**Product:** a wheeled rover that follows a ball or a floor line, or is driven from a web page while it sends back pictures.

**Who and why**
- An engineering school wants one for open days and robotics classes.
- Students must be able to take it apart, extend it and reuse its drives.

**Volume and price**
- One a year.
- Aim: €900 for bought parts and workshop charges.

**Maker**
- The school's prototype workshop, with students assembling by hand.
- No tooling may be bought for this robot alone.

**What it must do**
- Run at 0.25 m/s or more on a level floor, also on part-used cells.
- Turn round within a 450 mm circle.
- Give 0.17 N m running torque at each driven wheel, so that the drives can serve heavier builds.
- Cross 2 mm edges of tape and mats.
- Stand on a 15° slope, facing any way.
- Sense a picture, the distance ahead, a dark line on the floor and floor tags.
- Let the camera be set before a run: 40° to each side, 20° up and down.

**Limits**
- Fits a crate 370 × 220 × 270 mm with its leads plugged in.
- At most 1.7 kg with cells.
- Indoors, dry, 15 to 30 °C.

**Supply**
- Standard AA cells; 9 V nominal for the drives.
- One hour's demonstration on a set of cells.
- Cells changed without tools.
- A stalled wheel must not restart the computer.

**Must fit**
- The school's construction kit: holes on an 8 mm pitch, 4.8 mm pins and cross axles, six-way plugs.
- The school's single-board computer: 72 × 66 mm, 5 V, two USB ports.

The designer's answer:

## What the brief means in newtons

I allow 1.55 kg, or 15.2 N. The batteries and electronics alone would put the centre of mass 38 mm ahead of the wheel axis and 78 mm up. With 100 g of ballast in the rear legs it lies about 31 mm ahead and 76 mm up, an estimate to be weighed. A trailing front castor touches the floor 92 mm ahead of the axis, so it carries 15.2 × 31 / 92 = 5.1 N. The driven wheels share 10.1 N, with up to 6 N on the battery's side.

## Turning inside 450 mm

| Layout | Result |
|---|---|
| Two driven wheels and a castor | Spins about the axle's middle. The front corner, 188 mm ahead and 27 mm out, sweeps a 380 mm circle. |
| Steered front wheel, same wheelbase, 40° lock | The turning centre lies 110 mm to the side. The same corner sweeps 465 mm: too wide. |
| Four driven wheels | Two more 85 g motors and 16 g wheels bring 1.65 kg before their beams, even without ballast, and double the gear cost. |

I take the first. A fixed skid would catch on tape, so the nose runs on an 18 mm wheel. To climb 2 mm it needs a push of 5.1 × tan 39° = 4.1 N; the tyres give 7.1 N at a friction of 0.7.

The castor trails by 12 mm. A side friction of 0.25 turns it with 5.1 × 0.25 × 12 = 15 N mm. It swivels on a 4 mm shoulder screw in two flanged ball bearings.

Two bent legs on each side hang 7.3 mm above the floor behind the wheels. They catch the robot after it has tipped back about 7°.

## A frame that students can rebuild

Laser-cut plates would be quick, but they fix the layout. Catalogue beams, pins and axles cost little and come apart by hand, so they form the frame. Only the motor bridge and the beams and connectors missing from the catalogue are made for it.

The controller, 71.8 mm wide, lies between the motors. Their drums are 40 mm wide, so each motor's middle must be at least 35.9 + 20 = 55.9 mm out. Seven kit pitches give 56 mm, and 178.6 mm over the tyres.

The computer's case is 115 mm high. Laid behind the deck it would add at least 81 mm of length and take weight off the castor, so it stands on the controller. That raises the centre of mass.

## Forty-eight to one

The can motor runs at 8200 rpm free and stalls at 13 mN m and 2 A on 9 V. The tyre is 43.2 mm.

| Ratio | Free speed | Torque at a 1.2 A limit, 80% efficiency |
|---|---|---|
| 24:1 | 0.77 m/s | 0.15 N m: too weak |
| 48:1 | 0.39 m/s | 0.30 N m |
| 96:1 | 0.19 m/s: too slow | 0.60 N m |

At 0.17 N m the motor gives 4.4 mN m and draws 0.68 A. The port's contacts carry 1.5 A.

The train is 10:30:40, 9:27, 10:20 and 10:13:20 teeth. Small pinions are brass; the larger wheels and idlers are acetal. At 0.30 N m the third cluster gear is worst: 0.15 N m at 8 mm is 19 N, and 19 / (2.8 × 0.8 × 0.32) = 26 MPa, under half of acetal's yield.

The output gear runs on two 12.9 mm journals in 13 mm bores. The wheel overhangs, so 6 N at the tyre puts 6 × 27.2 / 9.8 = 17 N on the outer one. In reverse at 0.17 N m the teeth add half of 17 N. Over 3.1 mm of length that is 0.64 MPa, leaving out the tyre's push along the floor; the wear of greased acetal in nylon without a bearing is to be tested.

An encoder disc turns 15 times per wheel turn. Its 12 windows have two edges each: 360 counts, or one degree.

## Keeping the computer awake

One pack for everything would be lighter. With both wheels held, though, half-used cells may fall to about 5.0 V, which leaves a 5 V step-down converter nothing to work with. So there are two packs of six AA cells: one in the controller for drives and sensors, one on the right for the computer, hub, webcam and dongles.

## Looking down, ahead and around

- The floor sensor's face is 9.6 mm up. Its phototransistor pulls a 10 kΩ line down from 3.3 V: 3.1 V at 20 µA on black, 1.4 V at 190 µA on a pale floor. A card skirt shades it from the front and sides.
- The ultrasonic head tilts on cross axles; squeezed rubber washers hold its angle.
- The webcam stands on a 10 mm ball clamped in a split foot. Servos would add cost where a hand is enough. A spring clip holds the foot on a front beam.
- The tag reader hangs at the rear.

## No moulds for one robot

A mould for one housing could take the whole budget.

| Pieces | Material | Process and what it asks |
|---|---|---|
| Beams, pins, axles, bushes, rims | ABS | Bought |
| Controller, sensor, webcam, computer and battery housings; keys | Resin | Printed; open tubs, pin holes reamed |
| Missing beams and connectors, motor housings, hub discs, bridge, fork, latching lids, webcam foot | PA12 | Powder printed; pin and bearing seats reamed |
| Larger gears, idlers, encoder disc | Acetal | Turned and hobbed; output gear's square bore slotted, disc's windows drilled |
| Small pinions | Brass C360 | Turned and hobbed; cluster seats knurled |
| Ballast plates | Brass C360 | Milled from flat bar; pin holes reamed and counterbored |
| Castor wheel | Acetal | Turned |
| Lens ring | Aluminium 6061-T6 | Turned; ribs hobbed |
| Side plate, display window | Acrylic | Laser cut |
| Webcam clip | Spring steel | Bent |
| Floor-sensor skirt | Card | Laser cut, folded |
| Seven circuit boards | FR4 | Etched and populated |

Nylon goes where a piece snaps, takes knocks or lies near a warm motor. Resin gives the housings smooth faces. The motor's pin seats are reamed from one jig, each axis within a 0.06 mm zone, because all pins must enter the cover together.

## Leads

Five six-wire leads serve two motors and three sensors. USB leads link the computer, hub and controller. Spare length hangs in coils at the back and in the cage, so bought leads need no cutting.

## Assembly and service

1. Build the controller, motors, sensors, webcam, computer and battery case on the bench.
2. Pin the side members to the controller; add the castor bridge, motors, wheels and nose; plug the leads into the controller.
3. Build the cage, the legs with their ballast, and the rear deck; lay in the hub and close the rear frame.
4. Fit the battery, side plate and strap, then the top deck.
5. Clip on the webcam; add its guard and the ultrasonic head.
6. Plug the six-wire leads into the motors and sensors, drop in the computer, then connect the dongles and the remaining leads.

The controller's cell cover opens with a thumbnail. For the other pack, undo the strap, peel the tape, pull off the side plate, slide the case out and unlatch its lid.

## Check against the brief

| Target | Verdict |
|---|---|
| One a year, no tooling | No moulds or dies; met if the five standard gear hobs, module 0.3 to 1, and the seat reamers are on hand and the workshop makes the jig |
| €900 | Not costed: parts and workshop charges must be priced before release; catalogue beams, printed housings and hand aiming serve it |
| 0.25 m/s | 0.39 at 9 V and 0.31 at 7.2 V, free-running; under load to be tested |
| 450 mm circle | Met: 380 as set, under 400 at the ultrasonic head's worst tilt |
| 0.17 N m per wheel | 0.30 for short peaks. Steady running draws 0.68 A. At 40 °C a 0.75 A resettable fuse holds only about 0.6 A and may trip, so a thermal switch glued to each can, good for 2 A, guards the motor instead. The can gives off 0.68² × 4.5 Ω = 2.1 W, and the temperature at which the switch opens has to be tested, running and stalled: not met until that is settled. On this robot the tyres slip first. |
| 2 mm edges | Lowest part, the fork, is 5.0 mm above the floor; grip to be tested |
| 15° slope | Tips at about 22°, backward when it faces uphill. Facing downhill without ballast, the tyres would carry 4.9 N and grip with 3.5 N against a pull of 3.7 N. So a 50 g brass plate sits between the two legs on each side, 67 mm behind the axis: the tyres carry 6.5 N and grip with 4.5 N against a pull of 3.9 N. The amount has to be confirmed by weighing and a trial on the slope. There is no brake, and shorted motor windings hold nothing at rest, so the processor holds the wheels by their encoders, with 3.9 × 21.6 / 2 = 42 N mm each. That works only while the controller is on; switched off, the robot may roll downhill: not met then. It needs a wheel lock or a chock, which the model lacks |
| Four kinds of sensing | Hardware fitted; ball and line following, driving from a web page with pictures, and reading tags from 38 mm up, to be tested |
| Camera 40° / 20° | 45° / 25° singly; combined angles to be tested |
| Crate 370 × 220 × 270 | Met while the coils stay tied: about 330 × 195 × 240 with leads |
| 1.7 kg | 1.55 estimated, with the ballast; to be weighed |
| Indoors, dry, 15 to 30 °C | No seals needed; warm running to be tested |
| AA cells, 9 V | Met: 6 × 1.5 V for the drives |
| One hour | To be tested |
| Tool-free cell change | No tools needed; the side pack is slow, and the slack in its leads is to be tested |
| Stall does not restart the computer | Separate supplies; to be tested |
| Kit and computer fit | Met: 8 mm pitch, 4.85 mm holes for 4.8 mm pins, cross axles, six-way sockets; the 72 × 66 mm board has a case 77 mm wide inside, a 5 V feed and openings for both USB ports. Each motor comes off its kit pins for reuse |

Weak spots that stay open:
- The ABS wheel axle nears its yield if a wheel is held fast, so the processor must end a stall. That doesn't lower the peak: a stronger axle, or a current limit between 0.68 and 1.2 A, has to be settled before release.
- The nine-tooth pinion has a contact ratio of only about 1.13, under the usual 1.2; the pair needs more teeth.
- There is no emergency stop, only the controller's off key. The school must be asked whether that will do.
- Of the two couplings in the computer's 5 V lead, one merely rests on the deck and must be lifted off before the robot is turned over; the other hangs in its leads. Both need a tie to the frame, not drawn so far.

design.py (build123d, millimetres) builds the pieces and their assembly, and ends with product, the parts list, where each made piece names the folder of its shop programs. Part 1 of 4:

FILE: design.py
"""Suiveur Fox: a two-wheeled rover of kit beams and pins, with webcam, sensors and a small computer.

x is the robot's right, y forward, z up; the origin lies on the floor under the middle of the wheel axis.
"""

import math
from collections import defaultdict
from contextlib import contextmanager
from functools import cache

from build123d import *


# ---------------------------------------------------------------- sizes
# Beams, pins and axles: LEGO Technic faces
PITCH = 8
BEAM_W, BEAM_T = 7.4, 7.8
HOLE_D, RECESS_D, RECESS_DEEP = 4.85, 6.1, 0.8  # a beam is 7.8 thick on the 8 mm lattice
POCKET_W, POCKET_DEEP = 5.8, 3.2
PIN_D, PIN_BORE, PIN_GRIP_D, COLLAR_D, LIP_D = 4.8, 3.1, 4.87, 5.9, 5.2
PIN_SLOT_W, PIN_SLOT_L, PIN_WINDOW = 1.2, 5, (1.6, 10.6)
LIP = (7.2, 7.5, 7.9)  # in each module: where the lip and its lead-in begin, and the tip
AXLE_D, AXLE_ARM, AXLE_GRIP, TIGHT = 4.8, 1.8, 0.05, 0.02
CROSS_HOLE, CROSS_SLIT, BUSH_WAIST = (HOLE_D + 0.05, AXLE_ARM - AXLE_GRIP), 0.6, 5.9
BEND = math.degrees(math.atan2(4, 3))  # of a bent beam: the 3-4-5 triangle

# Wheels
TYRE_D, TYRE_W, TYRE_WALL, TREAD_NOTCHES, TREAD_HALF, TYRE_STRETCH = 43.2, 22, 2.6, 36, 6.8, 0.35
RIM_D, RIM_W, RIM_SEAT_D, RIM_BORE, RIM_FLANGE = 30.4, 20, 28, 25.4, 1.2
AXIS_Z = TYRE_D / 2
MOTOR_X, WHEEL_OUT, HUB_FACE = 7 * PITCH, 22.3, 11.9
RIM_BOSS = (HUB_FACE - WHEEL_OUT, 1.6)  # it seats on the hub's face
CASTOR_D, CASTOR_W, CASTOR_EDGE, CASTOR_TRAIL, CASTOR_PIN_D, CASTOR_BORE, CASTOR_CHEEK = 18, 7, 1, 12, 3, 3.1, 2.2
CASTOR_CELL, BRIDGE_W = (0, 13, 1), 9
BEARING, BEARING_FLANGE, BEARING_LAND = (4, 9, 4), (10.3, 1), 5.6  # F684ZZ: bore, outside, width; its flange; its inner ring
BEARING_SEAT = BEARING[1] - 0.05  # a press fit in nylon
SHOULDER_L, SHOULDER_THREAD, SHOULDER_CORE, SHOULDER_HEAD = 10, (3, 7), 2.5, (7, 3)  # the swivel's screw

# Servo motor: origin on the hub, drum toward -x, gear side +z
DRUM_AT, DRUM_D, DRUM_HALF = (-8 * PITCH, 15), 38, 20
NECK_R, NECK_HALF, RING_R, RING_HALF, BULGE_D, BULGE_TOP, SHELL_WALL = 12.2, 10, 12.9, 6.6, 21, 16.8, 1.5
NECK_OUTLINE = [(0, -NECK_R), (0, NECK_R), (-34.5, NECK_R), (-46, 25), (-73, 25), (-79, 31), (-84.5, 31), (-84.5, -2), (-53, -2), (-47, -NECK_R)]
TOP_LUG, DRUM_LUG = [(-i * PITCH, 2 * PITCH) for i in (1, 2, 3)], [(-i * PITCH, -PITCH) for i in (7, 8, 9)]
TAIL_HOLES, TAIL_W = [(-i * PITCH, PITCH) for i in (12, 13, 14)], 2 * PITCH + BEAM_T
SHELL_SCREWS, SHELL_SCREW_SEAT = [(-15, -8.8), (-45, -8.8), (-43, 17), (-81.3, 27.8)], 8.1
HUB_D, HUB_SQUARE = 23.6, 7.2
# Inside it: the can motor, 48 : 1 in spur gears and the encoder
SHELL_DOWELS, DOWEL_L, JOURNAL_BORE, JOURNAL_PLAY = [(-24, 10), (-81, 1.5)], 8, 13, 0.1
CAN_D, CAN_L, CAN_BOSS_D, SHAFT_D, SHAFT_L, CAN_SCREW_R, CAN_SCREW_TURN = 24.2, 24, 6, 2, 6.6, 8.5, 116
CARRIER = (8.5, 11)
THERMAL_SWITCH, THERMAL_SWITCH_Z = (6.5, 16, 3.5), -10  # on the can's flank, toward the hub
PINION_SPAN, FIRST_STAGE, SECOND_STAGE, THIRD_STAGE, LAST_STAGE = (11.4, 14.6), (11.4, 13.6), (3.6, 6.4), (-6.4, -3.6), (-3, 3)
ENCODER_DISC, ENCODER_HUB_D, ENCODER_TURN = (12.9, 14.1), 4, 205
ENCODER_WINDOWS, WINDOW_CIRCLE, WINDOW_D = 12, 8.4, 1.1
GEAR_PIN_D, GEAR_BORE, END_FLOAT, BACKLASH = 2, 2.05, 0.2, 0.14  # backlash in modules, off each wheel
SLIP_SEAT_D, SEAT_BOSS_D, SEAT_SKIN, LEAD_IN = 2.05, 4.4, 0.8, 0.3  # an m6 pin is pressed into one half, and slips into the other
SEAT_POSITION = 0.06  # the zone that each seat's axis lies in, so that all pins enter at once
CLUSTER_SEATS, SEAT_GRIP = (3.8, 5, 6.5), 0.06  # bores of the clusters' wheels; the pinions' knurled seats are so much larger
PINION, FIRST_IDLER, ENCODER = (10, 0.4), (30, 0.4), (32, 0.4)  # teeth, module
CLUSTERS = [((40, 0.4), (9, 0.6)), ((27, 0.6), (10, 0.8)), ((20, 0.8), (10, 1))]
PROFILE_SHIFT = {CLUSTERS[0][1]: 0.15, CLUSTERS[1][0]: -0.15}  # in modules: the smallest pinion and its wheel
LAST_IDLER, OUTPUT = (13, 1), (20, 1)
FIRST_CLUSTER_AT, THIRD_CLUSTER_Y, LAST_IDLER_Y, CENTRE_SPREAD = (-48.7, 6), -1.4, 2.6, 0.04
# Its socket block and ribbed band
PORT_BLOCK, PORT_TONGUE = ((-98.6, -84.6), (13, 29), (-11, 5.5)), (12, 24.4)
PORT_COVER, PORT_TAB = ((-92, -80), (4, 17), (5.6, 11.8)), ((-91.5, -83), (-5, 6), (5.6, 9.5))
BAND_TURNS, BAND_HALF, BAND_RIBS = (50, 125), 12, 9
ENCODER_BOARD, ENCODER_BOARD_AT, ENCODER_PAD_X, MOTOR_PAD_Y = (19, 30, 1), (DRUM_AT[0], DRUM_AT[1] - 14.2, 2), 7.6, -13
RIBBON_PITCH, RIBBON_WAYS = 1.27, 6

# Six-way modular connectors of the kit, USB-A, B and mini-B, and the 5.5 barrel plug
JACK, KIT_PLUG, KIT_PLUG_IN = (12.4, 13, 11.6), (9.6, 16, 6.6), 10
LATCH_W, LATCH_X, LATCH_RISE = 3.2, 2, 2.8  # the plug's lever: width, offset, and its tip above the plug
PEG_D, PEG_SPAN, PEG_BACK, USB_LEG_D, USB_LEG_SPAN, USB_LEG_BACK = 2.5, 8, 4, 2.3, 12, 10.3  # board holes for their pegs and legs
USB_B_SOCKET, USB_B_ROWS = (12, 16.5, 11), (15, 13)  # the standard right-angle USB-B socket, and its rows of pins behind the mouth
USB_MINI_SHELL, USB_MINI_GRIP = (6.8, 3, 6.5), (10.6, 7.6)  # USB mini-B
USB_SHELL, USB_GRIP, DC_BARREL = (12, 4.5, 12), (15.4, 7.6), (5.5, 9.5)

# Fasteners: ST2.2 pan-head screws for plastics
SCREW_D, SCREW_CLEAR, SCREW_HEAD, SCREW_SINK, BOSS_D = 2.2, 2.4, 4.2, 4.5, 4.6
RESIN_PILOT, NYLON_PILOT = 1.9, 1.75

# Cells: IEC R6 (AA)
CELL_D, CELL_L, CELL_PITCH, CELLS, BAY_HALF, CONTACT_T = 14.3, 50.3, 14.6, 6, 26.9, 0.4
CONTACT_PRESS = 0.7  # each contact is sprung so far by its cell

# Controller: origin in the middle of its underside
BRICK, BRICK_AT, BRICK_SPLIT, BRICK_WALL, BRICK_R = (71.8, 112, 40), (0, 36, 28.5), 21.1, 1.6, 5
BRICK_HOLES = [(2, 2), (3, 2), (3, 3), (3, 4), (4, 4), (5, 4), (7, 5), (8, 5), (9, 5), (0, 5), (1, 5)]
BRICK_SCREWS = [(x, y) for x in (-31, 31) for y in (-47.5, 47.5)]
# Its cell bay, board, ports, keys and display
BAY_END, BAY_TOP, BAY_CELL_Z, COVER, LATCH_Z, LATCH_WIDE = 46, 17.2, 9.5, (57, 97, 1.6), 10.2, 24
COVER_R, RESET_AT = 5, (-24.5, 18.6)
NAIL, BOARD_T, BRICK_BOARD = (14, 4), 1.6, (67.6, 106)
PORT_X, PORT_FACE = (-20.1, -6.7, 6.7, 20.1), 54.2
KEY_AT = {"enter": (0, 17), "left": (-14, 17), "right": (14, 17), "back": (0, 29)}
KEY_SIZE = {"enter": (11, 11), "left": (9, 9), "right": (9, 9), "back": (11, 5)}
SWITCH_H, DISPLAY, DISPLAY_Y, WINDOW, SPEAKER_AT = 5, (46, 32, 4), -14, (42, 28, 0.8), (15, -16)
SPEAKER, SPEAKER_Z = (15, 8, 3), 33.4
KEY_TRAVEL, KEY_PLAY, KEY_GAP = 0.3, 0.5, 0.35  # the switch's stroke; a cap's play above it, and all round

# Sensors: origin on the first hole of the lug, y the way they look
SENSOR_W, SENSOR_Y, SENSOR_Z, SENSOR_SPLIT, SENSOR_WALL = 23, (-4, 44), (6, 28), 17, 1.4
SENSOR_COVER_Y, SENSOR_BOARD_Z, SENSOR_SCREWS, SENSOR_EYES = (-1.5, 39), 9.4, [(-6.5, 24), (6.5, 24)], [(-3.5, 14), (3.5, 14)]
SONAR_W, SONAR_Y, SONAR_FACE_Y, SONAR_NECK_Y, SONAR_Z, SONAR_R = 54, (2.5, 16), 22.5, -20, (7, 29), 7
SONAR_EYE_X, TRANSDUCER, SONAR_BOARD, SONAR_TILT, SONAR_SCREWS = 15, (16, 10), (46, 16), -13, [(-7.2, -1), (7.2, -1)]
SONAR_RANGE, WASHER_T, WASHER_SQUEEZED = (-90, 64), 1.5, 1.25
SENSOR_SEAM_Y = 10
SKIRT_T, SKIRT_R, SKIRT_Y = 0.3, 0.6, (9, 45.5)

# Webcam: origin in the middle of its swivel
CAM_AT, CAM_AXIS_Z, CAM_WALL, CAM_EDGE, BALL_D, STUD_D = (0, 102, 148), 25.6, 1.4, 2.6, 10, 5
CAM_FRONT, CAM_BACK, CAM_HALF = 19, -28.5, 20
CAM_CHEEK_R, CAM_FLANK_R, CAM_TAIL_R = 14.5, 48, 7  # the egg from above: three arcs on each side
CAM_TOP, CAM_UNDER = [(21, 34.9), (0, 35), (-31, 31.4)], [(21, 16.2), (0, 15.5), (-31, 18.8)]  # (y, z): two arcs
FOOT_ROWS = [(-18.5, 11, 20, 23), (-12, 8.5, 18, 20), (-4, 2.5, 11.5, 12), (3, 0, 6.5, 6.5)]  # z, middle y, half width, half length
CAM_SCREWS, CAM_BOARD, CAM_BOARD_Y = [(-12.5, 9), (12.5, 9), (0, -19)], (36, 15, 1), 1
LENS_D, LENS_Y, CAM_CABLE_D, BUTTON, BUTTON_Y, BUTTON_SEAT = 8, (19.2, 28.5), 3.4, (9, 18), -5, 32.4
BUTTON_FLANGE = (BUTTON_SEAT - KEY_PLAY - 0.8, BUTTON_SEAT - KEY_PLAY)
BUTTON_REST_D, BUTTON_REST_Y = 3, -13  # a post carries the button's tail, so that the button works its switch as a lever
SLEEVE_GRIP = 0.2  # a strain relief's bore is so much under its lead
KNURL, RING_NECK, RING_EDGE = (56, 0.3), (15.6, 2.4), 0.8  # the focus ring's ribs and their module; its plain neck; its bevel
LENS_RING_D = (KNURL[0] + 2) * KNURL[1]
FOOT_ROOM = [(-18.5, 9, 17.5, 18.5), (-12, 7.5, 15.5, 16.5), (-6.5, 3, 10, 10.5)]
BELLY_STEPS = [(17, (-10, 15), 14.2), (15.5, (-10, 12.5), 12.6), (14, (-10, 9), 10.4)]  # width, from and to along y, underside
JAW_W, JAW_T, JAW_TIP, FOOT_SCREWS, CAM_TILT, CAM_PAN = 34, 3.5, 31, [(-2.5, -9), (-4, -22.1)], 25, 45
CLIP_T, CLIP_W, CLIP_R, CLIP_BACK, CLIP_GAP, FOOT_SLIT = 0.8, 14, 3.2, -7, 7.2, 0.6
CLIP_FLARE, CLIP_FLANK, CLIP_LIP, CLIP_BITE, CLIP_BEAM_Y = 30, 6.8, 3, 0.2, 16 * PITCH - CAM_AT[1]
LENS_PITCH, LENS_BACK, FOCUS_RANGE, O_RING, O_RING_Y = 0.5, 6, (-120, 3780), (8, 1), 16.8  # M8 x 0.5 board lens

# Computer: origin in the middle of the seam
CASE_W, CASE_D, CASE_SIDE, CASE_CROWN, CASE_FLAT, CASE_WALL = 81, 36, 100, 8, 0.6, 2
CASE_AT = (-2.5, -16, BRICK_AT[2] + BRICK[2] + CASE_SIDE / 2 + CASE_CROWN - CASE_FLAT)
CASE_PIN_CELLS = [(side * 3, -4, 14) for side in (-1, 1)]  # where it is pinned to the rear frame
CASE_SCREWS = [(x, z) for x in (-35, 35) for z in (-43, 43)]
FOX, FOX_Y, FOX_Z, FOX_HOLES = (72, 66), 10.2, 4, [(x, z) for x in (-31, 26) for z in (-25, 33)]
FOX_USB_Z, FOX_USB_Y, FOX_POWER_Z = (27, 18), 2.5, 23

# Battery case: origin in its middle
PACK, PACK_AT, PACK_WALL, PACK_END_WALL, PACK_R, PACK_NOSE_R, PACK_SPLIT = (26.5, 122, 56.4), (58.75, 75, 93.5), 1.3, 1.6, 4, 2.5, -7.4
PACK_STEP, PACK_STEP_SLANT, PACK_RAMP = 2.5, 45, (8, 37)  # the raised field on top: its height, its flank, and where it runs out
PACK_SWEEP = [(-15, -58), (-1, -30), (9, 4)]  # the arc of its edge
THUMB_GRIP, THUMB_AT, THUMB_DEEP, THUMB_RIBS = (11, 10), (-0.5, 1), 0.8, 3
PACK_CELLS_Y, PACK_BOARD, PACK_BOARD_Y, PACK_PEGS = 9, (18, 46), -45, [(57.2, -18), (57.2, 18)]
PACK_END, PACK_LATCH, PACK_LATCH_X, PACK_BARB = PACK[1] / 2 - PACK_END_WALL, (20, 1.2), -1.5, 0.5  # the lid's latches

# Side plate, hub and dongle
CRADLE_X, CRADLE_Y, STANDOFF_L, STANDOFF_LIP_D, STRAP_Y, STRAP = 9 * PITCH, (3 * PITCH, 13 * PITCH), 7, 5.5, 33, (4.6, 1)
PLATE_T, PLATE_OUTLINE = 2, [(168, 55), (168, 85), (159, 110), (120, 137), (30, 137), (0, 116), (0, 55)]
HUB, DONGLE, DONGLE_AT = (88, 17, 24), (9, 26, 58), (-54.5, 27, 81.3)
HUB_AT_Y, HUB_INLET_Z = -5 * PITCH - 4.2 - HUB[1] / 2, 14
HUB_TOP_PORTS, HUB_UPSTREAM, HUB_LOW_PORT = [(12, -3.3), (-12, -3.3)], (24, 0.7), (32.2, 0.7)
TAPE_T, RAIL_FLANK = 0.8, -5 * PITCH - BEAM_W / 2 - DONGLE_AT[0]
TAPE_ROWS = [  # height on the dongle, from and to along x and y, corner
    (24, (-5.3, 5.3), (-13.8, 13.8), 2.8), (40, (-5.3, 5.3), (-13.8, 13.8), 2.8), (49, (-5.4, 8), (-14.4, 15.2), 3), (55, (-8, RAIL_FLANK), (-14.8, 16.4), 4.5),
    (62, (-8.5, RAIL_FLANK), (-14.8, 16), 5), (69, (-6.2, 6.5), (-10.8, 11.2), 3), (78, (-6.6, 6.4), (-11.2, 11.4), 3.5),
]
TAPE_EDGE = [(18, 34), (2, 33), (-18, 24.5), (-18, 66), (-9, 71), (-5, 77), (2, 75), (4, 70), (9, 75), (18, 67)]  # (y, z): its torn rims
TAPE_END = [(60, -7.8, (-1, 8)), (80, -19.5, (2, 7))]  # the loose end: height, x, from and to along y
LEG_LEAN, COUPLING_TURN = 6, -35
BALLAST = (36, 22)  # a plate in the legs on each side: 50 g of brass

X, Y, Z = Vector(1, 0, 0), Vector(0, 1, 0), Vector(0, 0, 1)
WAYS = {"x": X, "y": Y, "z": Z}
RIGHT_COUPLING, LEFT_COUPLING = (Vector(65, -32, 77.9), -Y), (Vector(-79, -3, 79), Vector(0.2, 0.79, -0.58).normalized())  # mouth, and the way it faces
ADD, CUT, KEEP = Mode.ADD, Mode.SUBTRACT, Mode.INTERSECT


# ---------------------------------------------------------------- features
def about(size, middle=0):
    return middle - size / 2, middle + size / 2


def polar(origin, radius, degrees):
    return origin[0] + radius * math.cos(math.radians(degrees)), origin[1] + radius * math.sin(math.radians(degrees))


def heading(a, b):
    return math.degrees(math.atan2(b[1] - a[1], b[0] - a[0]))


def meet(a, ra, b, rb, side):
    """The point ra from a and rb from b, to the left (1) or right (-1) of the line from a to b."""
    d = math.dist(a, b)
    return polar(a, ra, heading(a, b) + side * math.degrees(math.acos((ra**2 + d**2 - rb**2) / (2 * ra * d))))


def level(axis, at):
    """The sketch plane square to an axis; its coordinates are the two others, in alphabetical order."""
    return {"x": Plane.YZ.offset(at), "y": Plane.XZ.offset(-at), "z": Plane.XY.offset(at)}[axis]


def pull(sketch, span, axis="z", mode=ADD):
    extrude(sketch.sketch, amount=abs(span[1] - span[0]), dir=WAYS[axis] * math.copysign(1, span[1] - span[0]), mode=mode)


def block(xs, ys, zs, r=0, axis="z", mode=ADD):
    """A rectangular pad or pocket, with corners of radius r along the axis."""
    span, us, vs = {"x": (xs, ys, zs), "y": (ys, xs, zs), "z": (zs, xs, ys)}[axis]
    w, h = abs(us[1] - us[0]), abs(vs[1] - vs[0])
    with BuildSketch(level(axis, span[0])) as outline:
        with Locations((sum(us) / 2, sum(vs) / 2)):
            RectangleRounded(w, h, r) if r else Rectangle(w, h)
    pull(outline, span, axis, mode)


def rounds(points, d, span, axis="z", mode=ADD):
    """Round bosses or holes."""
    with BuildSketch(level(axis, span[0])) as circles:
        with Locations(*points):
            Circle(d / 2)
    pull(circles, span, axis, mode)


def prism(corners, span, axis="z", mode=ADD, r=0):
    turning = sum(a[0] * b[1] - a[1] * b[0] for a, b in zip(corners, [*corners[1:], corners[0]]))
    with BuildSketch(level(axis, span[0])) as outline:
        Polygon(*(corners if turning > 0 else corners[::-1]), align=None)
        if r:
            fillet(outline.vertices(), r)
    pull(outline, span, axis, mode)


def turned(profile, plane=Plane.XY, mode=ADD):
    """A profile of (radius, height) revolved about the plane's normal."""
    with BuildSketch(Plane(plane.origin, plane.x_dir, -plane.y_dir)) as section:
        Polygon(*profile, align=None)
    revolve(section.sketch, Axis(plane.origin, plane.z_dir), mode=mode)


def lofted(rows, axis, mode=ADD):
    """A smooth body through rounded sections (place, width, height, corner[, middle of the height])."""
    sections = []
    for at, w, h, r, *middle in rows:
        with BuildSketch(level(axis, at)) as section:
            with Locations((0, middle[0] if middle else 0)):
                RectangleRounded(w, h, r) if r else Ellipse(w / 2, h / 2)
        sections.append(section.sketch.faces()[0])
    loft(sections, mode=mode)


def cross_corners():
    """Section of a cross axle."""
    arm, tip = AXLE_ARM / 2, AXLE_D / 2
    shoulder = math.sqrt(tip**2 - arm**2)
    quarter = [(shoulder, -arm), (tip, -arm / 3), (tip, arm / 3), (shoulder, arm), (arm, arm)]
    return [polar((0, 0), math.hypot(*p), heading((0, 0), p) + 90 * k) for k in range(4) for p in quarter]


def cross(span, mode=ADD):
    prism(cross_corners(), span, mode=mode)


def axle_hole(plane=Plane.XY, length=BEAM_T):
    """Cross hole that grips an axle by its flanks, with a lead-in at both mouths."""
    with BuildSketch(plane.offset(-length / 2)) as hole:
        Rectangle(*CROSS_HOLE)
        Rectangle(*CROSS_HOLE, rotation=90)
    extrude(hole.sketch, amount=length, mode=CUT)
    for side in (-1, 1):
        turned([(0, side * length / 2), (AXLE_D / 2 - 0.2, side * length / 2), (0.7, side * (length / 2 - 0.5)), (0, side * (length / 2 - 0.5))], plane, CUT)


def pin_hole(plane=Plane.XY, length=BEAM_T):
    """Reamed hole with a recess at both mouths for a pin's collar or lip."""
    end, step = length / 2, length / 2 - RECESS_DEEP
    turned([(0, -end), (RECESS_D / 2, -end), (RECESS_D / 2, -step), (HOLE_D / 2, -step), (HOLE_D / 2, step), (RECESS_D / 2, step), (RECESS_D / 2, end), (0, end)], plane, CUT)


def bar(a, b, width=BEAM_W, span=about(BEAM_T), axis="z", mode=ADD):
    """A round-ended bar from a to b."""
    with BuildSketch(level(axis, span[0])) as outline:
        with Locations(((a[0] + b[0]) / 2, (a[1] + b[1]) / 2)):
            SlotCenterToCenter(math.dist(a, b), width, rotation=heading(a, b)) if a != b else Circle(width / 2)
    pull(outline, span, axis, mode)


def lead_in(at, d, mouth, inward):
    """Chamfer at the mouth of a hole along z."""
    turned([(0, mouth), (d / 2 + LEAD_IN, mouth), (d / 2 - LEAD_IN, mouth + inward * 2 * LEAD_IN), (0, mouth + inward * 2 * LEAD_IN)], Plane((*at, 0)), CUT)


def screw_seats(points, face, seat, joint, axis="z"):
    """Sunk head and clearance hole, from the outer face down to the joint."""
    rounds(points, SCREW_SINK, (face, seat), axis, CUT)
    rounds(points, SCREW_CLEAR, (seat, joint), axis, CUT)


# ---------------------------------------------------------------- beams and connectors
def run(start, degrees, holes):
    return [tuple(round(v, 10) for v in polar(start, i * PITCH, degrees)) for i in range(holes)]


def beam(runs, keyed=(), slotted=()):
    """A beam along runs of holes, lightened between them. keyed: (hole, turn) of the cross holes."""
    points = list(dict.fromkeys(p for r in runs for p in r))
    with BuildPart() as part:
        for r in runs:
            bar(r[0], r[-1])
        for a, b in slotted:
            bar(a, b)
        for p in points:
            if p in dict(keyed):
                axle_hole(Plane(Pos(*p) * Rot(0, 0, dict(keyed)[p])))
            else:
                pin_hole(Plane(Pos(*p)))
        for a, b in slotted:
            ends = polar(a, PITCH, heading(a, b)), polar(b, PITCH, heading(b, a))
            bar(*ends, HOLE_D, mode=CUT)
            for side in (-1, 1):
                bar(*ends, RECESS_D, (side * BEAM_T / 2, side * (BEAM_T / 2 - RECESS_DEEP)), mode=CUT)
        for side in (-1, 1) if len(points) > 1 else ():
            with BuildSketch(level("z", side * BEAM_T / 2)) as pockets:
                for a, b in (pair for r in runs for pair in zip(r, r[1:])):
                    with Locations(((a[0] + b[0]) / 2, (a[1] + b[1]) / 2)):
                        Rectangle(PITCH, POCKET_W, rotation=heading(a, b))
                with Locations(*points):
                    Circle(BEAM_W / 2 - 0.02, mode=CUT)
            pull(pockets, (0, -side * POCKET_DEEP), mode=CUT)
        for r in (r for r in runs if r[-1] in dict(keyed)):  # a slit lets the cross hole spring
            with BuildSketch(Plane(Pos(*r[-1], -BEAM_T / 2) * Rot(0, 0, heading(r[-1], r[0])))) as slit:
                Rectangle(PITCH / 2, CROSS_SLIT, align=(Align.MIN, Align.CENTER))
                with Locations((PITCH / 2, 0)):
                    Rectangle(CROSS_SLIT, AXLE_D)
            pull(slit, about(BEAM_T), mode=CUT)
    part.part.holes = [((*p, 0), Z, "axle" if p in dict(keyed) else "pin") for p in points]
    return part.part


def straight(holes):
    return beam([run((0, 0), 0, holes)])


def make_beam_1():
    return straight(1)


def make_beam_2():
    return straight(2)


def make_beam_3():
    return straight(3)


def make_beam_5():
    return straight(5)


def make_beam_7():
    return straight(7)


def make_beam_9():
    return straight(9)


def make_beam_11():
    return straight(11)


def make_beam_13():
    return straight(13)


def make_beam_15():
    return straight(15)


def make_large_l_beam():
    return beam([run((0, 0), 0, 5), run((0, 0), 90, 3)])


def make_small_l_beam():
    long = run((0, 0), 0, 4)
    return beam([long, run((0, 0), 90, 2)], keyed=[(long[-1], 0)])


def make_t_beam():
    return beam([run((0, 0), 0, 3), run((0, -PITCH), 90, 3)])


def make_hip_beam():
    """Seven holes, and two more down along the rear leg, which a second pin locks"""
    return beam([run((0, 0), 0, 7), run((0, 0), -90 - LEG_LEAN, 3)])


def make_bent_beam():
    """Seven holes along x from the knee, and two more beyond the bend."""
    long, short = run((0, 0), 0, 7), run((0, 0), 180 - BEND, 3)
    return beam([long, short], keyed=[(long[-1], 0), (short[-1], 0)])


def make_double_bent_beam():
    long, short = run((0, 0), 0, 7), run((-2 * PITCH, 2 * PITCH), 90, 3)
    return beam([long, short], keyed=[(long[-1], 0), (short[-1], 0)], slotted=[(long[0], short[0])])


def connector(cells, webs):
    """Barrels on the lattice, each (x, y, axis, kind of hole), joined by webs."""
    web = BEAM_W - 0.2
    planes = [Plane((x * PITCH, y * PITCH, 0), x_dir=Y if axis == "x" else X, z_dir=WAYS[axis]) for x, y, axis, _ in cells]
    with BuildPart() as part:
        for plane in planes:
            with Locations(plane):
                Cylinder(BEAM_W / 2, BEAM_T)
        for a, b in webs:
            block(*(about(web, p * PITCH) if p == q else (p * PITCH, q * PITCH) for p, q in zip(a, b)), about(web))
        for plane, (*_, kind) in zip(planes, cells):
            axle_hole(plane) if kind == "axle" else pin_hole(plane)
    part.part.holes = [(plane.origin, plane.z_dir, kind) for plane, (*_, kind) in zip(planes, cells)]
    return part.part


def make_short_cross_block():
    return connector([(0, 0, "z", "axle"), (1, 0, "y", "pin")], [((0, 0), (1, 0))])


def make_long_cross_block():
    return connector([(0, 0, "y", "axle"), (1, 0, "z", "pin"), (2, 0, "z", "pin")], [((0, 0), (2, 0))])


def make_double_cross_block():
    return connector([(-1, 0, "z", "axle"), (0, 0, "y", "pin"), (1, 0, "z", "axle")], [((-1, 0), (1, 0))])


def make_triple_block():
    return connector([(-1, 0, "z", "pin"), (0, 0, "y", "axle"), (1, 0, "z", "pin")], [((-1, 0), (1, 0))])


def make_deck_block():
    return connector([(0, 0, "z", "axle"), (1, 0, "y", "pin"), (2, 0, "y", "pin"), (3, 0, "z", "axle")], [((0, 0), (3, 0))])


def make_corner_block():
    return connector([(0, 0, "z", "pin"), (0, 1, "z", "pin"), (2, 0, "y", "pin")], [((0, 0), (0, 1)), ((0, 0), (2, 0))])


def make_end_block():
    return connector([(-1, 0, "y", "pin"), (0, 0, "z", "axle"), (0, 1, "y", "axle")], [((-1, 0), (0, 0)), ((0, 0), (0, 0.6))])


def make_angle_connector():
    cells = [(0, 0, "z", "pin"), (1, 0, "y", "pin"), (2, 0, "y", "pin"), (0, 1, "x", "pin"), (0, 2, "x", "pin")]
    return connector(cells, [((0, 0), (2, 0)), ((0, 0), (0, 2))])


def make_axle_coupler():
    sockets = [Plane((x, 0, 0), x_dir=Y, z_dir=X) for x in (-PITCH, PITCH)]
    with BuildPart() as part:
        rounds([(0, 0)], BEAM_W - 0.2, about(2 * PITCH + BEAM_T), "x")
        rounds([(0, 0)], BEAM_W, about(BEAM_T))
        pin_hole()
        for socket in sockets:
            axle_hole(socket)
    part.part.holes = [(socket.origin, X, "axle") for socket in sockets]
    return part.part


def make_tooth():
    tip, reach = 1.2, 11
    with BuildPart() as part:
        rounds([(0, 0)], BEAM_W, about(BEAM_T))
        prism([(0, -BEAM_W / 2 + 0.1), (reach, -BEAM_W / 2 + 0.1), (reach, tip - BEAM_W / 2), (0, BEAM_W / 2 - 0.1)], about(BEAM_T - 0.6))
        axle_hole()
    part.part.holes = [((0, 0, 0), Z, "axle")]
    return part.part


def make_ballast_plate():
    """It fills the gap between two bent beams, on the pins that join them"""
    holes = [(side * PITCH / 2, 0) for side in (-1, 1)]
    with BuildPart() as part:
        block(about(BALLAST[0]), about(BALLAST[1]), about(BEAM_T), r=2)
        for p in holes:
            pin_hole(Plane(Pos(*p)))
    part.part.holes = [((*p, 0), Z, "pin") for p in holes]
    return part.part


def spool(z0, z1, flange=1):
    """Half section of a bush."""
    return [(BEAM_W / 2, z0), (BEAM_W / 2, z0 + flange), (BUSH_WAIST / 2, z0 + flange), (BUSH_WAIST / 2, z1 - flange), (BEAM_W / 2, z1 - flange), (BEAM_W / 2, z1)]


def bush(length):
    z0, z1 = about(length)
    with BuildPart() as part:
        turned([(0, z0), *spool(z0, z1), (0, z1)])
        axle_hole(length=length)
    return part.part


def make_bush():
    return bush(BEAM_T)


def make_half_bush():
    return bush(BEAM_T / 2)


# ---------------------------------------------------------------- the kit's pins and axles: the collar lies on z = 0
def shank(modules, lip_d=LIP_D):
    """Half section from the collar outward: in each module a friction band, and a lip that drops into the hole's recess."""
    points = [(COLLAR_D / 2, 0), (COLLAR_D / 2, RECESS_DEEP), (PIN_D / 2, RECESS_DEEP)]
    for z in range(0, modules * PITCH, PITCH):
        points += [(PIN_D / 2, z + 3), (PIN_GRIP_D / 2, z + 3.5), (PIN_GRIP_D / 2, z + 4.5), (PIN_D / 2, z + 5)]
        points += [(PIN_D / 2, z + LIP[0]), (lip_d / 2, z + LIP[0]), (lip_d / 2, z + LIP[1]), (PIN_D / 2 - 0.1, z + LIP[2])]
    return points + [(PIN_BORE / 2, points[-1][1])]


def split(modules, side=1):
    """Slots that let the lips spring in."""
    block(about(PITCH), about(PIN_SLOT_W), (side * modules * PITCH, side * (modules * PITCH - PIN_SLOT_L)), mode=CUT)
    if modules > 1:
        block(about(PIN_SLOT_W), about(PITCH), PIN_WINDOW, mode=CUT)


def friction_pin(modules):
    with BuildPart() as part:
        turned([(r, -z) for r, z in shank(1)[:0:-1]] + shank(modules)[1:])
        split(1, -1)
        split(modules)
    part.part.cells = range(-1, modules)
    return part.part


def make_short_pin():
    return friction_pin(1)


def make_long_pin():
    return friction_pin(2)


def axle_pin(modules):
    with BuildPart() as part:
        turned([(0, -0.05), (0, -1.5), (PIN_BORE / 2, -1.5)] + [(r, -max(z, 0.05)) for r, z in shank(1)[::-1]])
        split(1, -1)
        cross((-0.05, modules * PITCH - 0.2))
    part.part.cells = range(-1, modules)
    return part.part


def make_axle_pin():
    return axle_pin(1)


def make_long_axle_pin():
    return axle_pin(2)


def make_bush_pin():
    with BuildPart() as part:
        turned([(0, -BEAM_T), *spool(-BEAM_T, 0), *shank(2), (PIN_BORE / 2, 1), (0, 1)])
        axle_hole(Plane.XY.offset(-BEAM_T / 2 - 0.3), BEAM_T - 0.6)
        split(2)
    part.part.cells = range(2)
    return part.part


def make_standoff():
    """Its lip is deeper than a kit pin's, on longer prongs"""
    foot = RECESS_DEEP / 8
    with BuildPart() as part:
        turned([(0, -STANDOFF_L - foot), (BEAM_W / 2, -STANDOFF_L - foot), (BEAM_W / 2, 0), *shank(1, STANDOFF_LIP_D), (PIN_BORE / 2, 1), (0, 1)])
        rounds([(0, 0)], NYLON_PILOT, (-STANDOFF_L - foot, -1), mode=CUT)
        block(about(PITCH), about(PIN_SLOT_W), (1.2, PITCH), mode=CUT)
        with BuildSketch(level("z", LIP[0])) as flanks:  # beside the slot the lip runs out
            Circle(COLLAR_D / 2)
            SlotOverall(STANDOFF_LIP_D + 0.1, PIN_D - 0.1, rotation=90, mode=CUT)
        pull(flanks, (LIP[0], PITCH), mode=CUT)
    part.part.cells = range(1)
    return part.part


def axle(modules):
    with BuildPart() as part:
        cross((0.1 - PITCH, (modules - 1) * PITCH - 0.1))
    part.part.cells = range(-1, modules - 1)
    return part.part


def make_axle_2():
    return axle(2)


def make_axle_3():
    return axle(3)


def make_axle_5():
    return axle(5)


def make_axle_6():
    return axle(6)


def make_axle_11():
    return axle(11)


# ---------------------------------------------------------------- wheels
def make_rim():
    half, boss_d, web = RIM_W / 2, 8.4, (-2, -0.4)
    edge = [(RIM_BORE / 2 + 0.5, half), (RIM_D / 2, half), (RIM_D / 2, half - RIM_FLANGE), (RIM_SEAT_D / 2, half - RIM_FLANGE)]
    with BuildPart() as part:
        turned([(RIM_BORE / 2, half - 0.5), *edge, *[(r, -z) for r, z in edge[::-1]], (RIM_BORE / 2, 0.5 - half)])
        rounds([(0, 0)], RIM_BORE + 1, web)
        turned([(RIM_BORE / 2 + 0.5, web[1]), (RIM_BORE / 2 + 0.5, 4), (RIM_BORE / 2 - 1.4, 4), (RIM_BORE / 2 - 1.4, web[1])])  # step inside the barrel
        rounds([(0, 0)], boss_d, RIM_BOSS)
        turned([(6.2, web[1]), (7.4, web[1]), (7.4, 1.2), (6.2, 1.2)])  # ring round the boss
        rounds([polar((0, 0), PITCH, 60 * k) for k in range(6)], HOLE_D, (web[0], 2), mode=CUT)
        axle_hole(Plane.XY.offset(sum(RIM_BOSS) / 2), RIM_BOSS[1] - RIM_BOSS[0])
    return part.part


def make_tyre():
    r, half, bead, seat, groove = TYRE_D / 2, TYRE_W / 2, RIM_W / 2 - RIM_FLANGE, RIM_SEAT_D / 2 - TYRE_STRETCH, 0.7
    lip, inner = RIM_D / 2 + 0.1, r - TYRE_WALL
    with BuildPart() as part:
        with BuildSketch(Plane.XZ):
            with BuildLine():
                Polyline((r, 0), (r, half - 3))
                RadiusArc((r, half - 3), (r - 3, half), -3)
                Polyline((r - 3, half), (lip + 1, half), (lip, half - 0.8), (lip, bead), (seat, bead), (seat, bead - 2.2), (lip + 0.6, bead - 2.2), (lip + 2, half - TYRE_WALL), (inner - 0.8, half - TYRE_WALL), (inner, half - TYRE_WALL - 0.8), (inner, 0), (r, 0))
            make_face()
            with Locations((r, 1.8), (r, 5.2)):
                Rectangle(2 * groove, 1, mode=CUT)
        revolve(axis=Axis.Z)
        with BuildSketch(Plane.XY.offset(TREAD_HALF)):
            with PolarLocations(r, TREAD_NOTCHES):
                Rectangle(2.2, 1.1)
        extrude(amount=5, mode=CUT)
        mirror(about=Plane.XY)
    return part.part


CASTOR_DROP = AXIS_Z + CASTOR_CELL[2] * PITCH - CASTOR_D / 2
SWIVEL_FACE = BEAM_T / 2 + BEARING_FLANGE[1]


def make_motor_bridge():
    """Ties the tails and drum lugs of both motors to the nose, and carries the castor; origin on the swivel"""
    arm_x = MOTOR_X - 2 * PITCH
    tail, lug = ([(-x - CASTOR_CELL[1] * PITCH, y - CASTOR_CELL[2] * PITCH) for x, y in row[::2]] for row in (TAIL_HOLES, DRUM_LUG))
    holes = [Plane((side * arm_x, y, z), x_dir=Y, z_dir=side * X) for side in (-1, 1) for y, z in tail + lug]
    holes += [Plane((side * 3 * PITCH, 0, 0)) for side in (-1, 1)]
    with BuildPart() as part:
        block(about(2 * arm_x), about(BRIDGE_W), about(BEAM_T))
        rounds([(0, 0)], BEARING[1] + 7, about(BEAM_T))
        for side in (-1, 1):
            for a, b in (lug, (lug[1], tail[0]), tail):
                bar(a, b, span=about(BEAM_T, side * arm_x), axis="x")
        for plane in holes:
            pin_hole(plane)
        Hole(BEARING_SEAT / 2)
        for side in (-1, 1):
            lead_in((0, 0), BEARING_SEAT, side * BEAM_T / 2, -side)
    part.part.holes = [(plane.origin, plane.z_dir, "pin") for plane in holes]
    return part.part


def make_castor_fork():
    """Origin in the middle of the bridge; its collar bears on the lower bearing's inner ring"""
    top, gap = -SWIVEL_FACE - 0.5, CASTOR_W / 2 + 0.3
    y, z = pivot = (-CASTOR_TRAIL, -CASTOR_DROP)
    with BuildPart() as part:
        prism([(4.5, top), (4.5, z + 3), (y + 2, z - 4), (y - 4, z - 4), (y - 4, z + 4), (-9, top)], about(2 * (gap + CASTOR_CHEEK)), "x", r=2)
        rounds([pivot], CASTOR_D + 2, about(2 * gap), "x", CUT)
        rounds([(0, 0)], BEARING_LAND, (top, -SWIVEL_FACE))
        rounds([(0, 0)], SHOULDER_CORE, (-SWIVEL_FACE, -SWIVEL_FACE - SHOULDER_THREAD[1] - 2.5), mode=CUT)  # tapped M3
        rounds([pivot], CASTOR_BORE, about(20), "x", CUT)
    return part.part


def make_castor_wheel():
    with BuildPart() as part:
        Cylinder(CASTOR_D / 2, CASTOR_W)
        chamfer(part.edges().filter_by(GeomType.CIRCLE), CASTOR_EDGE)
        Hole(CASTOR_BORE / 2)
    return part.part


# ---------------------------------------------------------------- standard parts
def tapping_screw(length):
    with BuildPart() as part:
        turned([(0, -length), (0.2, -length), (SCREW_D / 2, 1.76 - length), (SCREW_D / 2, 0), (SCREW_HEAD / 2, 0), (SCREW_HEAD / 2, 1.06), (1.4, 1.83), (0, 1.83)])
        block(about(2.2), about(0.5), (0.9, 2), mode=CUT)
        block(about(0.5), about(2.2), (0.9, 2), mode=CUT)
    return part.part


def make_short_screw():
    return tapping_screw(6.5)


def make_screw():
    return tapping_screw(13)


def make_can_screw():
    with BuildPart() as part:
        turned([(0, -5), (0.75, -5), (1, -4.76), (1, 0), (2, 0), (2, 0.72), (1.2, 1.6), (0, 1.6)])
    return part.part


def make_bearing_outer():
    """The flange lies on z = 0."""
    _, outside, wide = BEARING
    with BuildPart() as part:
        rounds([(0, 0)], outside, (0, wide))
        chamfer(part.edges().group_by(Axis.Z)[-1], 0.15)
        rounds([(0, 0)], BEARING_FLANGE[0], (0, BEARING_FLANGE[1]))
        rounds([(0, 0)], outside - 1.6, (0, wide), mode=CUT)
    return part.part


def make_bearing_inner():
    """With the balls and shields."""
    bore, outside, wide = BEARING
    with BuildPart() as part:
        rounds([(0, 0)], BEARING_LAND, (0, wide))
        rounds([(0, 0)], outside - 1.66, (0.3, wide - 0.3))
        rounds([(0, 0)], bore, (0, wide), mode=CUT)
    return part.part


def make_shoulder_screw():
    """Its shoulder ends on z = 0."""
    (thread, long), (head, high) = SHOULDER_THREAD, SHOULDER_HEAD
    with BuildPart() as part:
        rounds([(0, 0)], head, (SHOULDER_L, SHOULDER_L + high))
        rounds([(0, 0)], BEARING[0] - 0.01, (0, SHOULDER_L))
        rounds([(0, 0)], thread - 0.8, (0, -1.5))
        rounds([(0, 0)], thread, (-1.5, -long))
        chamfer(part.edges().group_by(Axis.Z)[0] + part.edges().group_by(Axis.Z)[-1], 0.3)
        with BuildSketch(level("z", SHOULDER_L + high)) as socket:
            RegularPolygon(1, 6, major_radius=False)
        pull(socket, (0, -1.5), mode=CUT)
    return part.part


def make_o_ring():
    """It drags on the lens barrel, and so keeps the focus"""
    with BuildPart() as part:
        Torus(sum(O_RING) / 2, O_RING[1] / 2)
    return part.part


def dowel(d, length):
    with BuildPart() as part:
        rounds([(0, 0)], d, (0, length))
        chamfer(part.edges().filter_by(GeomType.CIRCLE), d / 10)
    return part.part


def make_shell_dowel():
    return dowel(GEAR_PIN_D, DOWEL_L)


def make_short_gear_pin():
    return dowel(GEAR_PIN_D, 10)


def make_gear_pin():
    return dowel(GEAR_PIN_D, 18)


def make_long_gear_pin():
    return dowel(GEAR_PIN_D, 24)


def make_castor_pin():
    return dowel(CASTOR_PIN_D, 12)


def make_friction_washer():
    """It keeps the ultrasonic head at its tilt"""
    with BuildPart() as part:
        Cylinder(BEAM_W / 2, WASHER_T)
        Hole(2.5)
    return part.part


def make_cell():
    with BuildPart() as part:
        rounds([(0, 0)], CELL_D, (0, CELL_L - 1.2))
        chamfer(part.edges().filter_by(GeomType.CIRCLE), 0.4)
        rounds([(0, 0)], 5.1, (CELL_L - 1.2, CELL_L))
    return part.part


def cell_contact(places):
    """A plate on z = 0 with a sprung dome for each cell."""
    high = BAY_HALF - CELL_L / 2 + CONTACT_PRESS
    with BuildPart() as part:
        block(about(10), (places[0] - 5, places[-1] + 5), (0, CONTACT_T), r=1)
        for y in places:
            turned([(0, CONTACT_T), (3.5, CONTACT_T), (2, high), (0, high)], Plane((0, y, 0)))
            turned([(0, 0), (3.3, 0), (1.8, high - CONTACT_T), (0, high - CONTACT_T)], Plane((0, y, 0)), CUT)
    return part.part


def contact_places():
    """(side of the bay, place along the row, cells that it serves), so that the six cells lie in series."""
    row = cell_row()
    return [(-1 if i % 2 == 0 else 1, (row[i] + row[i + 1]) / 2, 2) for i in range(CELLS - 1)] + [(1, y, 1) for y in row[:: CELLS - 1]]


def contact_slots(plane, mouth):
    """Ribs at both ends of the cells, slotted for the contacts: x along the cells, z toward the bay's mouth."""
    rib, deep = 1.3, (Align.CENTER, Align.CENTER, Align.MIN)
    with Locations(plane.offset(-5)):
        with Locations(*[(side * (BAY_HALF - rib / 2), 0) for side in (-1, 1)]):
            Box(rib, CELLS * CELL_PITCH, 5 + mouth, align=deep)
        for side, y, cells in contact_places():
            with Locations((side * (BAY_HALF - rib / 2), y)):
                Box(rib, 7.4 + (cells - 1) * CELL_PITCH, 5 + mouth, align=deep, mode=CUT)
            with Locations((side * (BAY_HALF - (CONTACT_T - TIGHT) / 2), y)):
                Box(CONTACT_T - TIGHT, 10 + (cells - 1) * CELL_PITCH, 5 + mouth, align=deep, mode=CUT)


def cell_row():
    return [(i - (CELLS - 1) / 2) * CELL_PITCH for i in range(CELLS)]


def make_cell_bridge():
    return cell_contact(about(CELL_PITCH))


def make_cell_terminal():
    return cell_contact([0])


def make_kit_socket():
    """Mouth on y = 0, facing +y; it stands on z = 0."""
    w, deep, high = JACK
    roof = high / 2 + KIT_PLUG[2] / 2
    with BuildPart() as part:
        block(about(w), (-deep, 0), (0, high))
        block(about(KIT_PLUG[0] + 0.1), (-KIT_PLUG_IN, 0), about(KIT_PLUG[2] + 0.1, high / 2), mode=CUT)
        block(about(LATCH_W + 2.2, LATCH_X), (-KIT_PLUG_IN, -2), (roof, roof + 1.6), mode=CUT)
        block(about(LATCH_W + 0.2, LATCH_X), (-4, 0), (roof, high), mode=CUT)  # the lever's way between the two catches
    return part.part


def make_kit_plug():
    """In its socket's coordinates; the latch is offset."""
    w, long, high = KIT_PLUG
    top = JACK[2] / 2 + high / 2
    with BuildPart() as part:
        block(about(w), (-KIT_PLUG_IN, long - KIT_PLUG_IN), about(high, JACK[2] / 2))
        prism([(-6, top), (-2.05, top), (-2.05, top + 0.55)], about(LATCH_W + 2, LATCH_X), "x")
        tip = long - KIT_PLUG_IN - 0.5
        prism([(-8, top), (-4.4, top), (tip, top + LATCH_RISE - 0.7), (tip, top + LATCH_RISE)], about(LATCH_W, LATCH_X), "x")
        block(about(LATCH_W + 2, LATCH_X), (-7, tip - 0.5), (top - 0.8, top - 1.8), mode=CUT)
    return part.part


def socket_pegs(x, mouth_y, way):
    return [(u, mouth_y - way * PEG_BACK) for u in about(PEG_SPAN, x)]


def port_window(x, ys, floor, way):
    """Opening for a plug in front of a socket that stands on floor and faces way along y, with a notch for the lever."""
    middle = floor + JACK[2] / 2
    block(about(KIT_PLUG[0] + 1.4, x), ys, about(KIT_PLUG[2] + 2.4, middle), mode=CUT)
    block(about(LATCH_W + 2.4, x + way * LATCH_X), ys, (middle, middle + KIT_PLUG[2] / 2 + LATCH_RISE + 0.7), mode=CUT)


def usb_grip(long):
    """A moulded grip from z = 0 down, tapering to its cable."""
    w, t = USB_GRIP
    lofted([(0, w, t, 2), (-0.3 * long, w + 0.6, t + 0.4, 2.5), (-0.55 * long, w - 2.5, t, 3), (-0.8 * long, 8, 7, 3), (-long, 6.5, 6.4, 3)], "z")
    for side in (-1, 1):
        with BuildSketch(level("y", side * (t / 2 - 0.3))) as thumb:
            with Locations((0, -0.3 * long)):
                Ellipse(4, 6)
        pull(thumb, (0, side), "y", CUT)
        for k in range(1, 4):  # the strain relief's grooves
            block(about(w), (side * 2.4, side * t), about(0.8, 1.8 * k - long), mode=CUT)


def usb_shell(mode=ADD, at=0):
    """USB type A; a plug is a little thicker than its socket's sprung mouth."""
    block(about(USB_SHELL[0]), about(USB_SHELL[1] + 2 * TIGHT * (mode == ADD)), (at, at + USB_SHELL[2]), mode=mode)


def make_usb_plug():
    with BuildPart() as part:
        usb_grip(30)
        usb_shell()
    return part.part


def make_mini_usb_plug():
    """The hub's end of the computer's lead"""
    wide, thick, long = USB_MINI_SHELL
    with BuildPart() as part:
        lofted([(0, *USB_MINI_GRIP, 2), (-12, *USB_MINI_GRIP, 2.5), (-22, 8, 7, 3), (-30, 6.5, 6.4, 3)], "z")
        block(about(wide), about(thick + 2 * TIGHT), (0, long))
    return part.part


def make_usb_socket():
    """The socket end of an extension lead; its mouth lies on z = 0."""
    with BuildPart() as part:
        lofted([(0, 18, 9, 2), (-10, 19, 9.6, 2.5), (-20, 20, 10.5, 4), (-29, 15, 10, 4), (-35, 9, 8.4, 3.8), (-45, 7.4, 7.2, 3.3)], "z")
        usb_shell(CUT, -USB_SHELL[2])
    return part.part


def make_short_usb_socket():
    with BuildPart() as part:
        block(about(18), about(9.2), (-24, 0), r=3, axis="y")
        usb_shell(CUT, -USB_SHELL[2])
    return part.part


def make_angled_plug():
    """It brings the hub its 5 V."""
    with BuildPart() as part:
        block(about(15), about(24), (-14, 0), r=4, axis="y")
        turned([(0, -14), *[(4.4 - 0.25 * k - 0.6 * (i > 1), -14 - 3 * k - (0, 2, 2, 3)[i]) for k in range(5) for i in range(4)], (0, -29)], Plane((0, -6, 0)))
        rounds([(0, 0)], DC_BARREL[0] + 2 * TIGHT, (0, DC_BARREL[1]))
    return part.part

def make_bluetooth_dongle():
    with BuildPart() as part:
        block(about(18), about(8), (-38, 0), r=5, axis="y")
        usb_shell()
    return part.part


def make_wifi_dongle():
    """It stands on z = 0 with its plug up; the window faces -x."""
    t, w, high = DONGLE
    with BuildPart() as part:
        block(about(t), about(w), (0, high), r=2)
        block((-t / 2, 0.4 - t / 2), about(17), (19, 34), r=1, axis="x", mode=CUT)
        rounds([(0, 8)], 3, (-t / 2, 2 - t / 2), "x", CUT)
        block(about(USB_SHELL[1] + 2 * TIGHT), about(USB_SHELL[0]), (high, high + USB_SHELL[2]))
    return part.part


def make_dongle_window():
    with BuildPart() as part:
        block((-DONGLE[0] / 2, 0.4 - DONGLE[0] / 2), about(17), (19, 34), r=1, axis="x")
    return part.part


def tape_sections(rows):
    sections = []
    for z, xs, ys, r in rows:
        with BuildSketch(level("z", z)) as section:
            with Locations((sum(xs) / 2, sum(ys) / 2)):
                RectangleRounded(xs[1] - xs[0], ys[1] - ys[0], r)
        sections.append(section.sketch.faces()[0])
    return sections


def make_green_tape():
    """Wound tight on the dongle and loosely round its socket; one side sticks to the rail, and the end stands off."""
    inset = lambda span: (span[0] + TAPE_T, span[1] - TAPE_T)
    with BuildPart() as part:
        loft(tape_sections(TAPE_ROWS), ruled=True)
        prism(TAPE_EDGE, about(40), "x", KEEP)
        loft(tape_sections([(z, about(TAPE_T, x), ys, 0.2) for z, x, ys in TAPE_END]))
        loft(tape_sections([(z, inset(xs), inset(ys), r - TAPE_T) for z, xs, ys, r in TAPE_ROWS]), ruled=True, mode=CUT)
    return part.part


def make_usb_hub():
    """Two ports on top and the 5 V inlet in the left end; the mini-B upstream socket and a third port lie underneath"""
    w, deep, high = HUB
    wide, thick, long = USB_SHELL
    with BuildPart() as part:
        block(about(w), about(deep), (0, high), r=3)
        for x, y in HUB_TOP_PORTS:
            block(about(wide, x), about(thick, y), (high - long, high), mode=CUT)
        for (x, y), shell in ((HUB_UPSTREAM, USB_MINI_SHELL), (HUB_LOW_PORT, USB_SHELL)):
            block(about(shell[1], x), about(shell[0], y), (0, shell[2]), mode=CUT)
        rounds([(0, HUB_INLET_Z)], DC_BARREL[0], (-w / 2, DC_BARREL[1] - w / 2), "x", CUT)
    return part.part


# ---------------------------------------------------------------- servo motor
def apart(a, b):
    """Centre distance of two gears, spread a little for the acetal's swelling."""
    return (a[0] + b[0]) * a[1] / 2 + CENTRE_SPREAD


HUB_AT = (0, 0)
FIRST_IDLER_AT = meet(DRUM_AT, apart(PINION, FIRST_IDLER), FIRST_CLUSTER_AT, apart(FIRST_IDLER, CLUSTERS[0][0]), 1)
ENCODER_AT = polar(DRUM_AT, apart(PINION, ENCODER), ENCODER_TURN)
LAST_IDLER_AT = (-math.sqrt(apart(LAST_IDLER, OUTPUT) ** 2 - LAST_IDLER_Y**2), LAST_IDLER_Y)
THIRD_CLUSTER_AT = (LAST_IDLER_AT[0] - math.sqrt(apart(CLUSTERS[2][1], LAST_IDLER) ** 2 - (LAST_IDLER_Y - THIRD_CLUSTER_Y) ** 2), THIRD_CLUSTER_Y)
SECOND_CLUSTER_AT = meet(FIRST_CLUSTER_AT, apart(CLUSTERS[0][1], CLUSTERS[1][0]), THIRD_CLUSTER_AT, apart(CLUSTERS[1][1], CLUSTERS[2][0]), -1)
NECK_PINS = [SECOND_CLUSTER_AT, THIRD_CLUSTER_AT, LAST_IDLER_AT]
FIRST_PINION_END, PIN_FOOT, LONG_PIN_FOOT = SECOND_STAGE[0] - 0.8, SEAT_SKIN - NECK_HALF, BULGE_TOP - SEAT_SKIN - 0.2 - 24
THRUST_Z, PIN_BOSS_Z, JOURNAL_END = (z + END_FLOAT for z in (LAST_STAGE[1], SECOND_STAGE[1], RING_HALF))
# Seats of the gear pins and dowels: (centre, mouth, floor). The cover's six pin seats locate the whole train, the carrier too.
SHELL_SEATS = [(SECOND_CLUSTER_AT, -PIN_BOSS_Z, PIN_FOOT), (THIRD_CLUSTER_AT, -PIN_BOSS_Z, PIN_FOOT), (LAST_IDLER_AT, -THRUST_Z, PIN_FOOT),
               (FIRST_CLUSTER_AT, FIRST_PINION_END - END_FLOAT, LONG_PIN_FOOT), *((at, 0, -DOWEL_L / 2) for at in SHELL_DOWELS)]
COVER_SEATS = [(SECOND_CLUSTER_AT, PIN_BOSS_Z, -PIN_FOOT), (THIRD_CLUSTER_AT, THRUST_Z, -PIN_FOOT), (LAST_IDLER_AT, THRUST_Z, -PIN_FOOT),
               (FIRST_CLUSTER_AT, FIRST_STAGE[1] + END_FLOAT, BULGE_TOP - SEAT_SKIN), (FIRST_IDLER_AT, FIRST_STAGE[1] + END_FLOAT, DRUM_HALF - SEAT_SKIN),
               (ENCODER_AT, ENCODER_DISC[1] + END_FLOAT, DRUM_HALF - SEAT_SKIN), *((at, 0, DOWEL_L / 2 + 1) for at in SHELL_DOWELS)]
CARRIER_SEATS = [(at, FIRST_STAGE[0] - END_FLOAT, CARRIER[0]) for at in (FIRST_IDLER_AT, ENCODER_AT)]
# The clusters: a wheel's stage, and the length of its pinion's teeth
CLUSTER_SPANS = [(FIRST_STAGE, FIRST_STAGE[0] - FIRST_PINION_END), (SECOND_STAGE, SECOND_STAGE[0] - THIRD_STAGE[0]), (THIRD_STAGE, LAST_STAGE[1] - THIRD_STAGE[1])]
CAN_SCREWS = [polar(DRUM_AT, CAN_SCREW_R, CAN_SCREW_TURN + turn) for turn in (0, 180)]
NECK_FLOOR = NECK_HALF - SHELL_WALL
FORK_AT = (ENCODER_AT[0] + 0.6, ENCODER_BOARD_AT[1] + ENCODER_BOARD[2], sum(ENCODER_DISC) / 2)


def teeth(gear, span):
    """Involute teeth, 20 degrees, the first on +x."""
    (count, module), shift = gear, PROFILE_SHIFT.get(gear, 0)
    pitch, angle = count * module / 2, math.radians(20)
    base, tip, root = pitch * math.cos(angle), pitch + (1 + shift) * module, pitch - (1.25 - shift) * module

    def half(r):
        roll = math.acos(min(base / r, 1))
        return math.degrees((math.pi / 2 + 2 * shift * math.tan(angle) - BACKLASH) / count + math.tan(angle) - angle - math.tan(roll) + roll)

    start = max(base, root + 0.1)
    flank = [(r, half(r)) for r in (start, (start + tip) / 2, tip)]
    waist = flank[0][1] * (0.85 if count < 14 else 1)  # small pinions are undercut
    with BuildSketch(level("z", span[0])) as outline:
        with BuildLine():
            for turn in (360 * k / count for k in range(count)):
                rise, fall = ([polar((0, 0), r, turn + side * a) for r, a in [(root, waist), *flank]] for side in (-1, 1))
                for points in (rise, fall):
                    Line(*points[:2])
                    ThreePointArc(*points[1:])
                Line(rise[-1], fall[-1])
                Line(fall[0], polar((0, 0), root, turn + 360 / count - waist))
        make_face()
    pull(outline, span)


def plain_gear(gear, span, bore):
    with BuildPart() as part:
        teeth(gear, span)
        rounds([(0, 0)], bore, span, mode=CUT)
    return part.part


def make_pinion():
    return plain_gear(PINION, PINION_SPAN, SHAFT_D)


def make_first_idler():
    return plain_gear(FIRST_IDLER, FIRST_STAGE, GEAR_BORE)


def make_last_idler():
    return plain_gear(LAST_IDLER, LAST_STAGE, GEAR_BORE)


def encoder_windows():
    return [polar((0, 0), WINDOW_CIRCLE / 2, 360 * k / ENCODER_WINDOWS) for k in range(ENCODER_WINDOWS)]


def make_encoder_disc():
    """It lies on z = 0 with its hub up."""
    t, high = ENCODER_DISC[1] - ENCODER_DISC[0], ENCODER_DISC[1] - FIRST_STAGE[0]
    with BuildPart() as part:
        teeth(ENCODER, (0, t))
        rounds([(0, 0)], ENCODER_HUB_D, (t, high))
        rounds(encoder_windows(), WINDOW_D, (0, t), mode=CUT)
        rounds([(0, 0)], GEAR_BORE, (0, high), mode=CUT)
    return part.part


def cluster_wheel(number):
    (z0, z1), _ = CLUSTER_SPANS[number]
    return plain_gear(CLUSTERS[number][0], (0, z1 - z0), CLUSTER_SEATS[number])
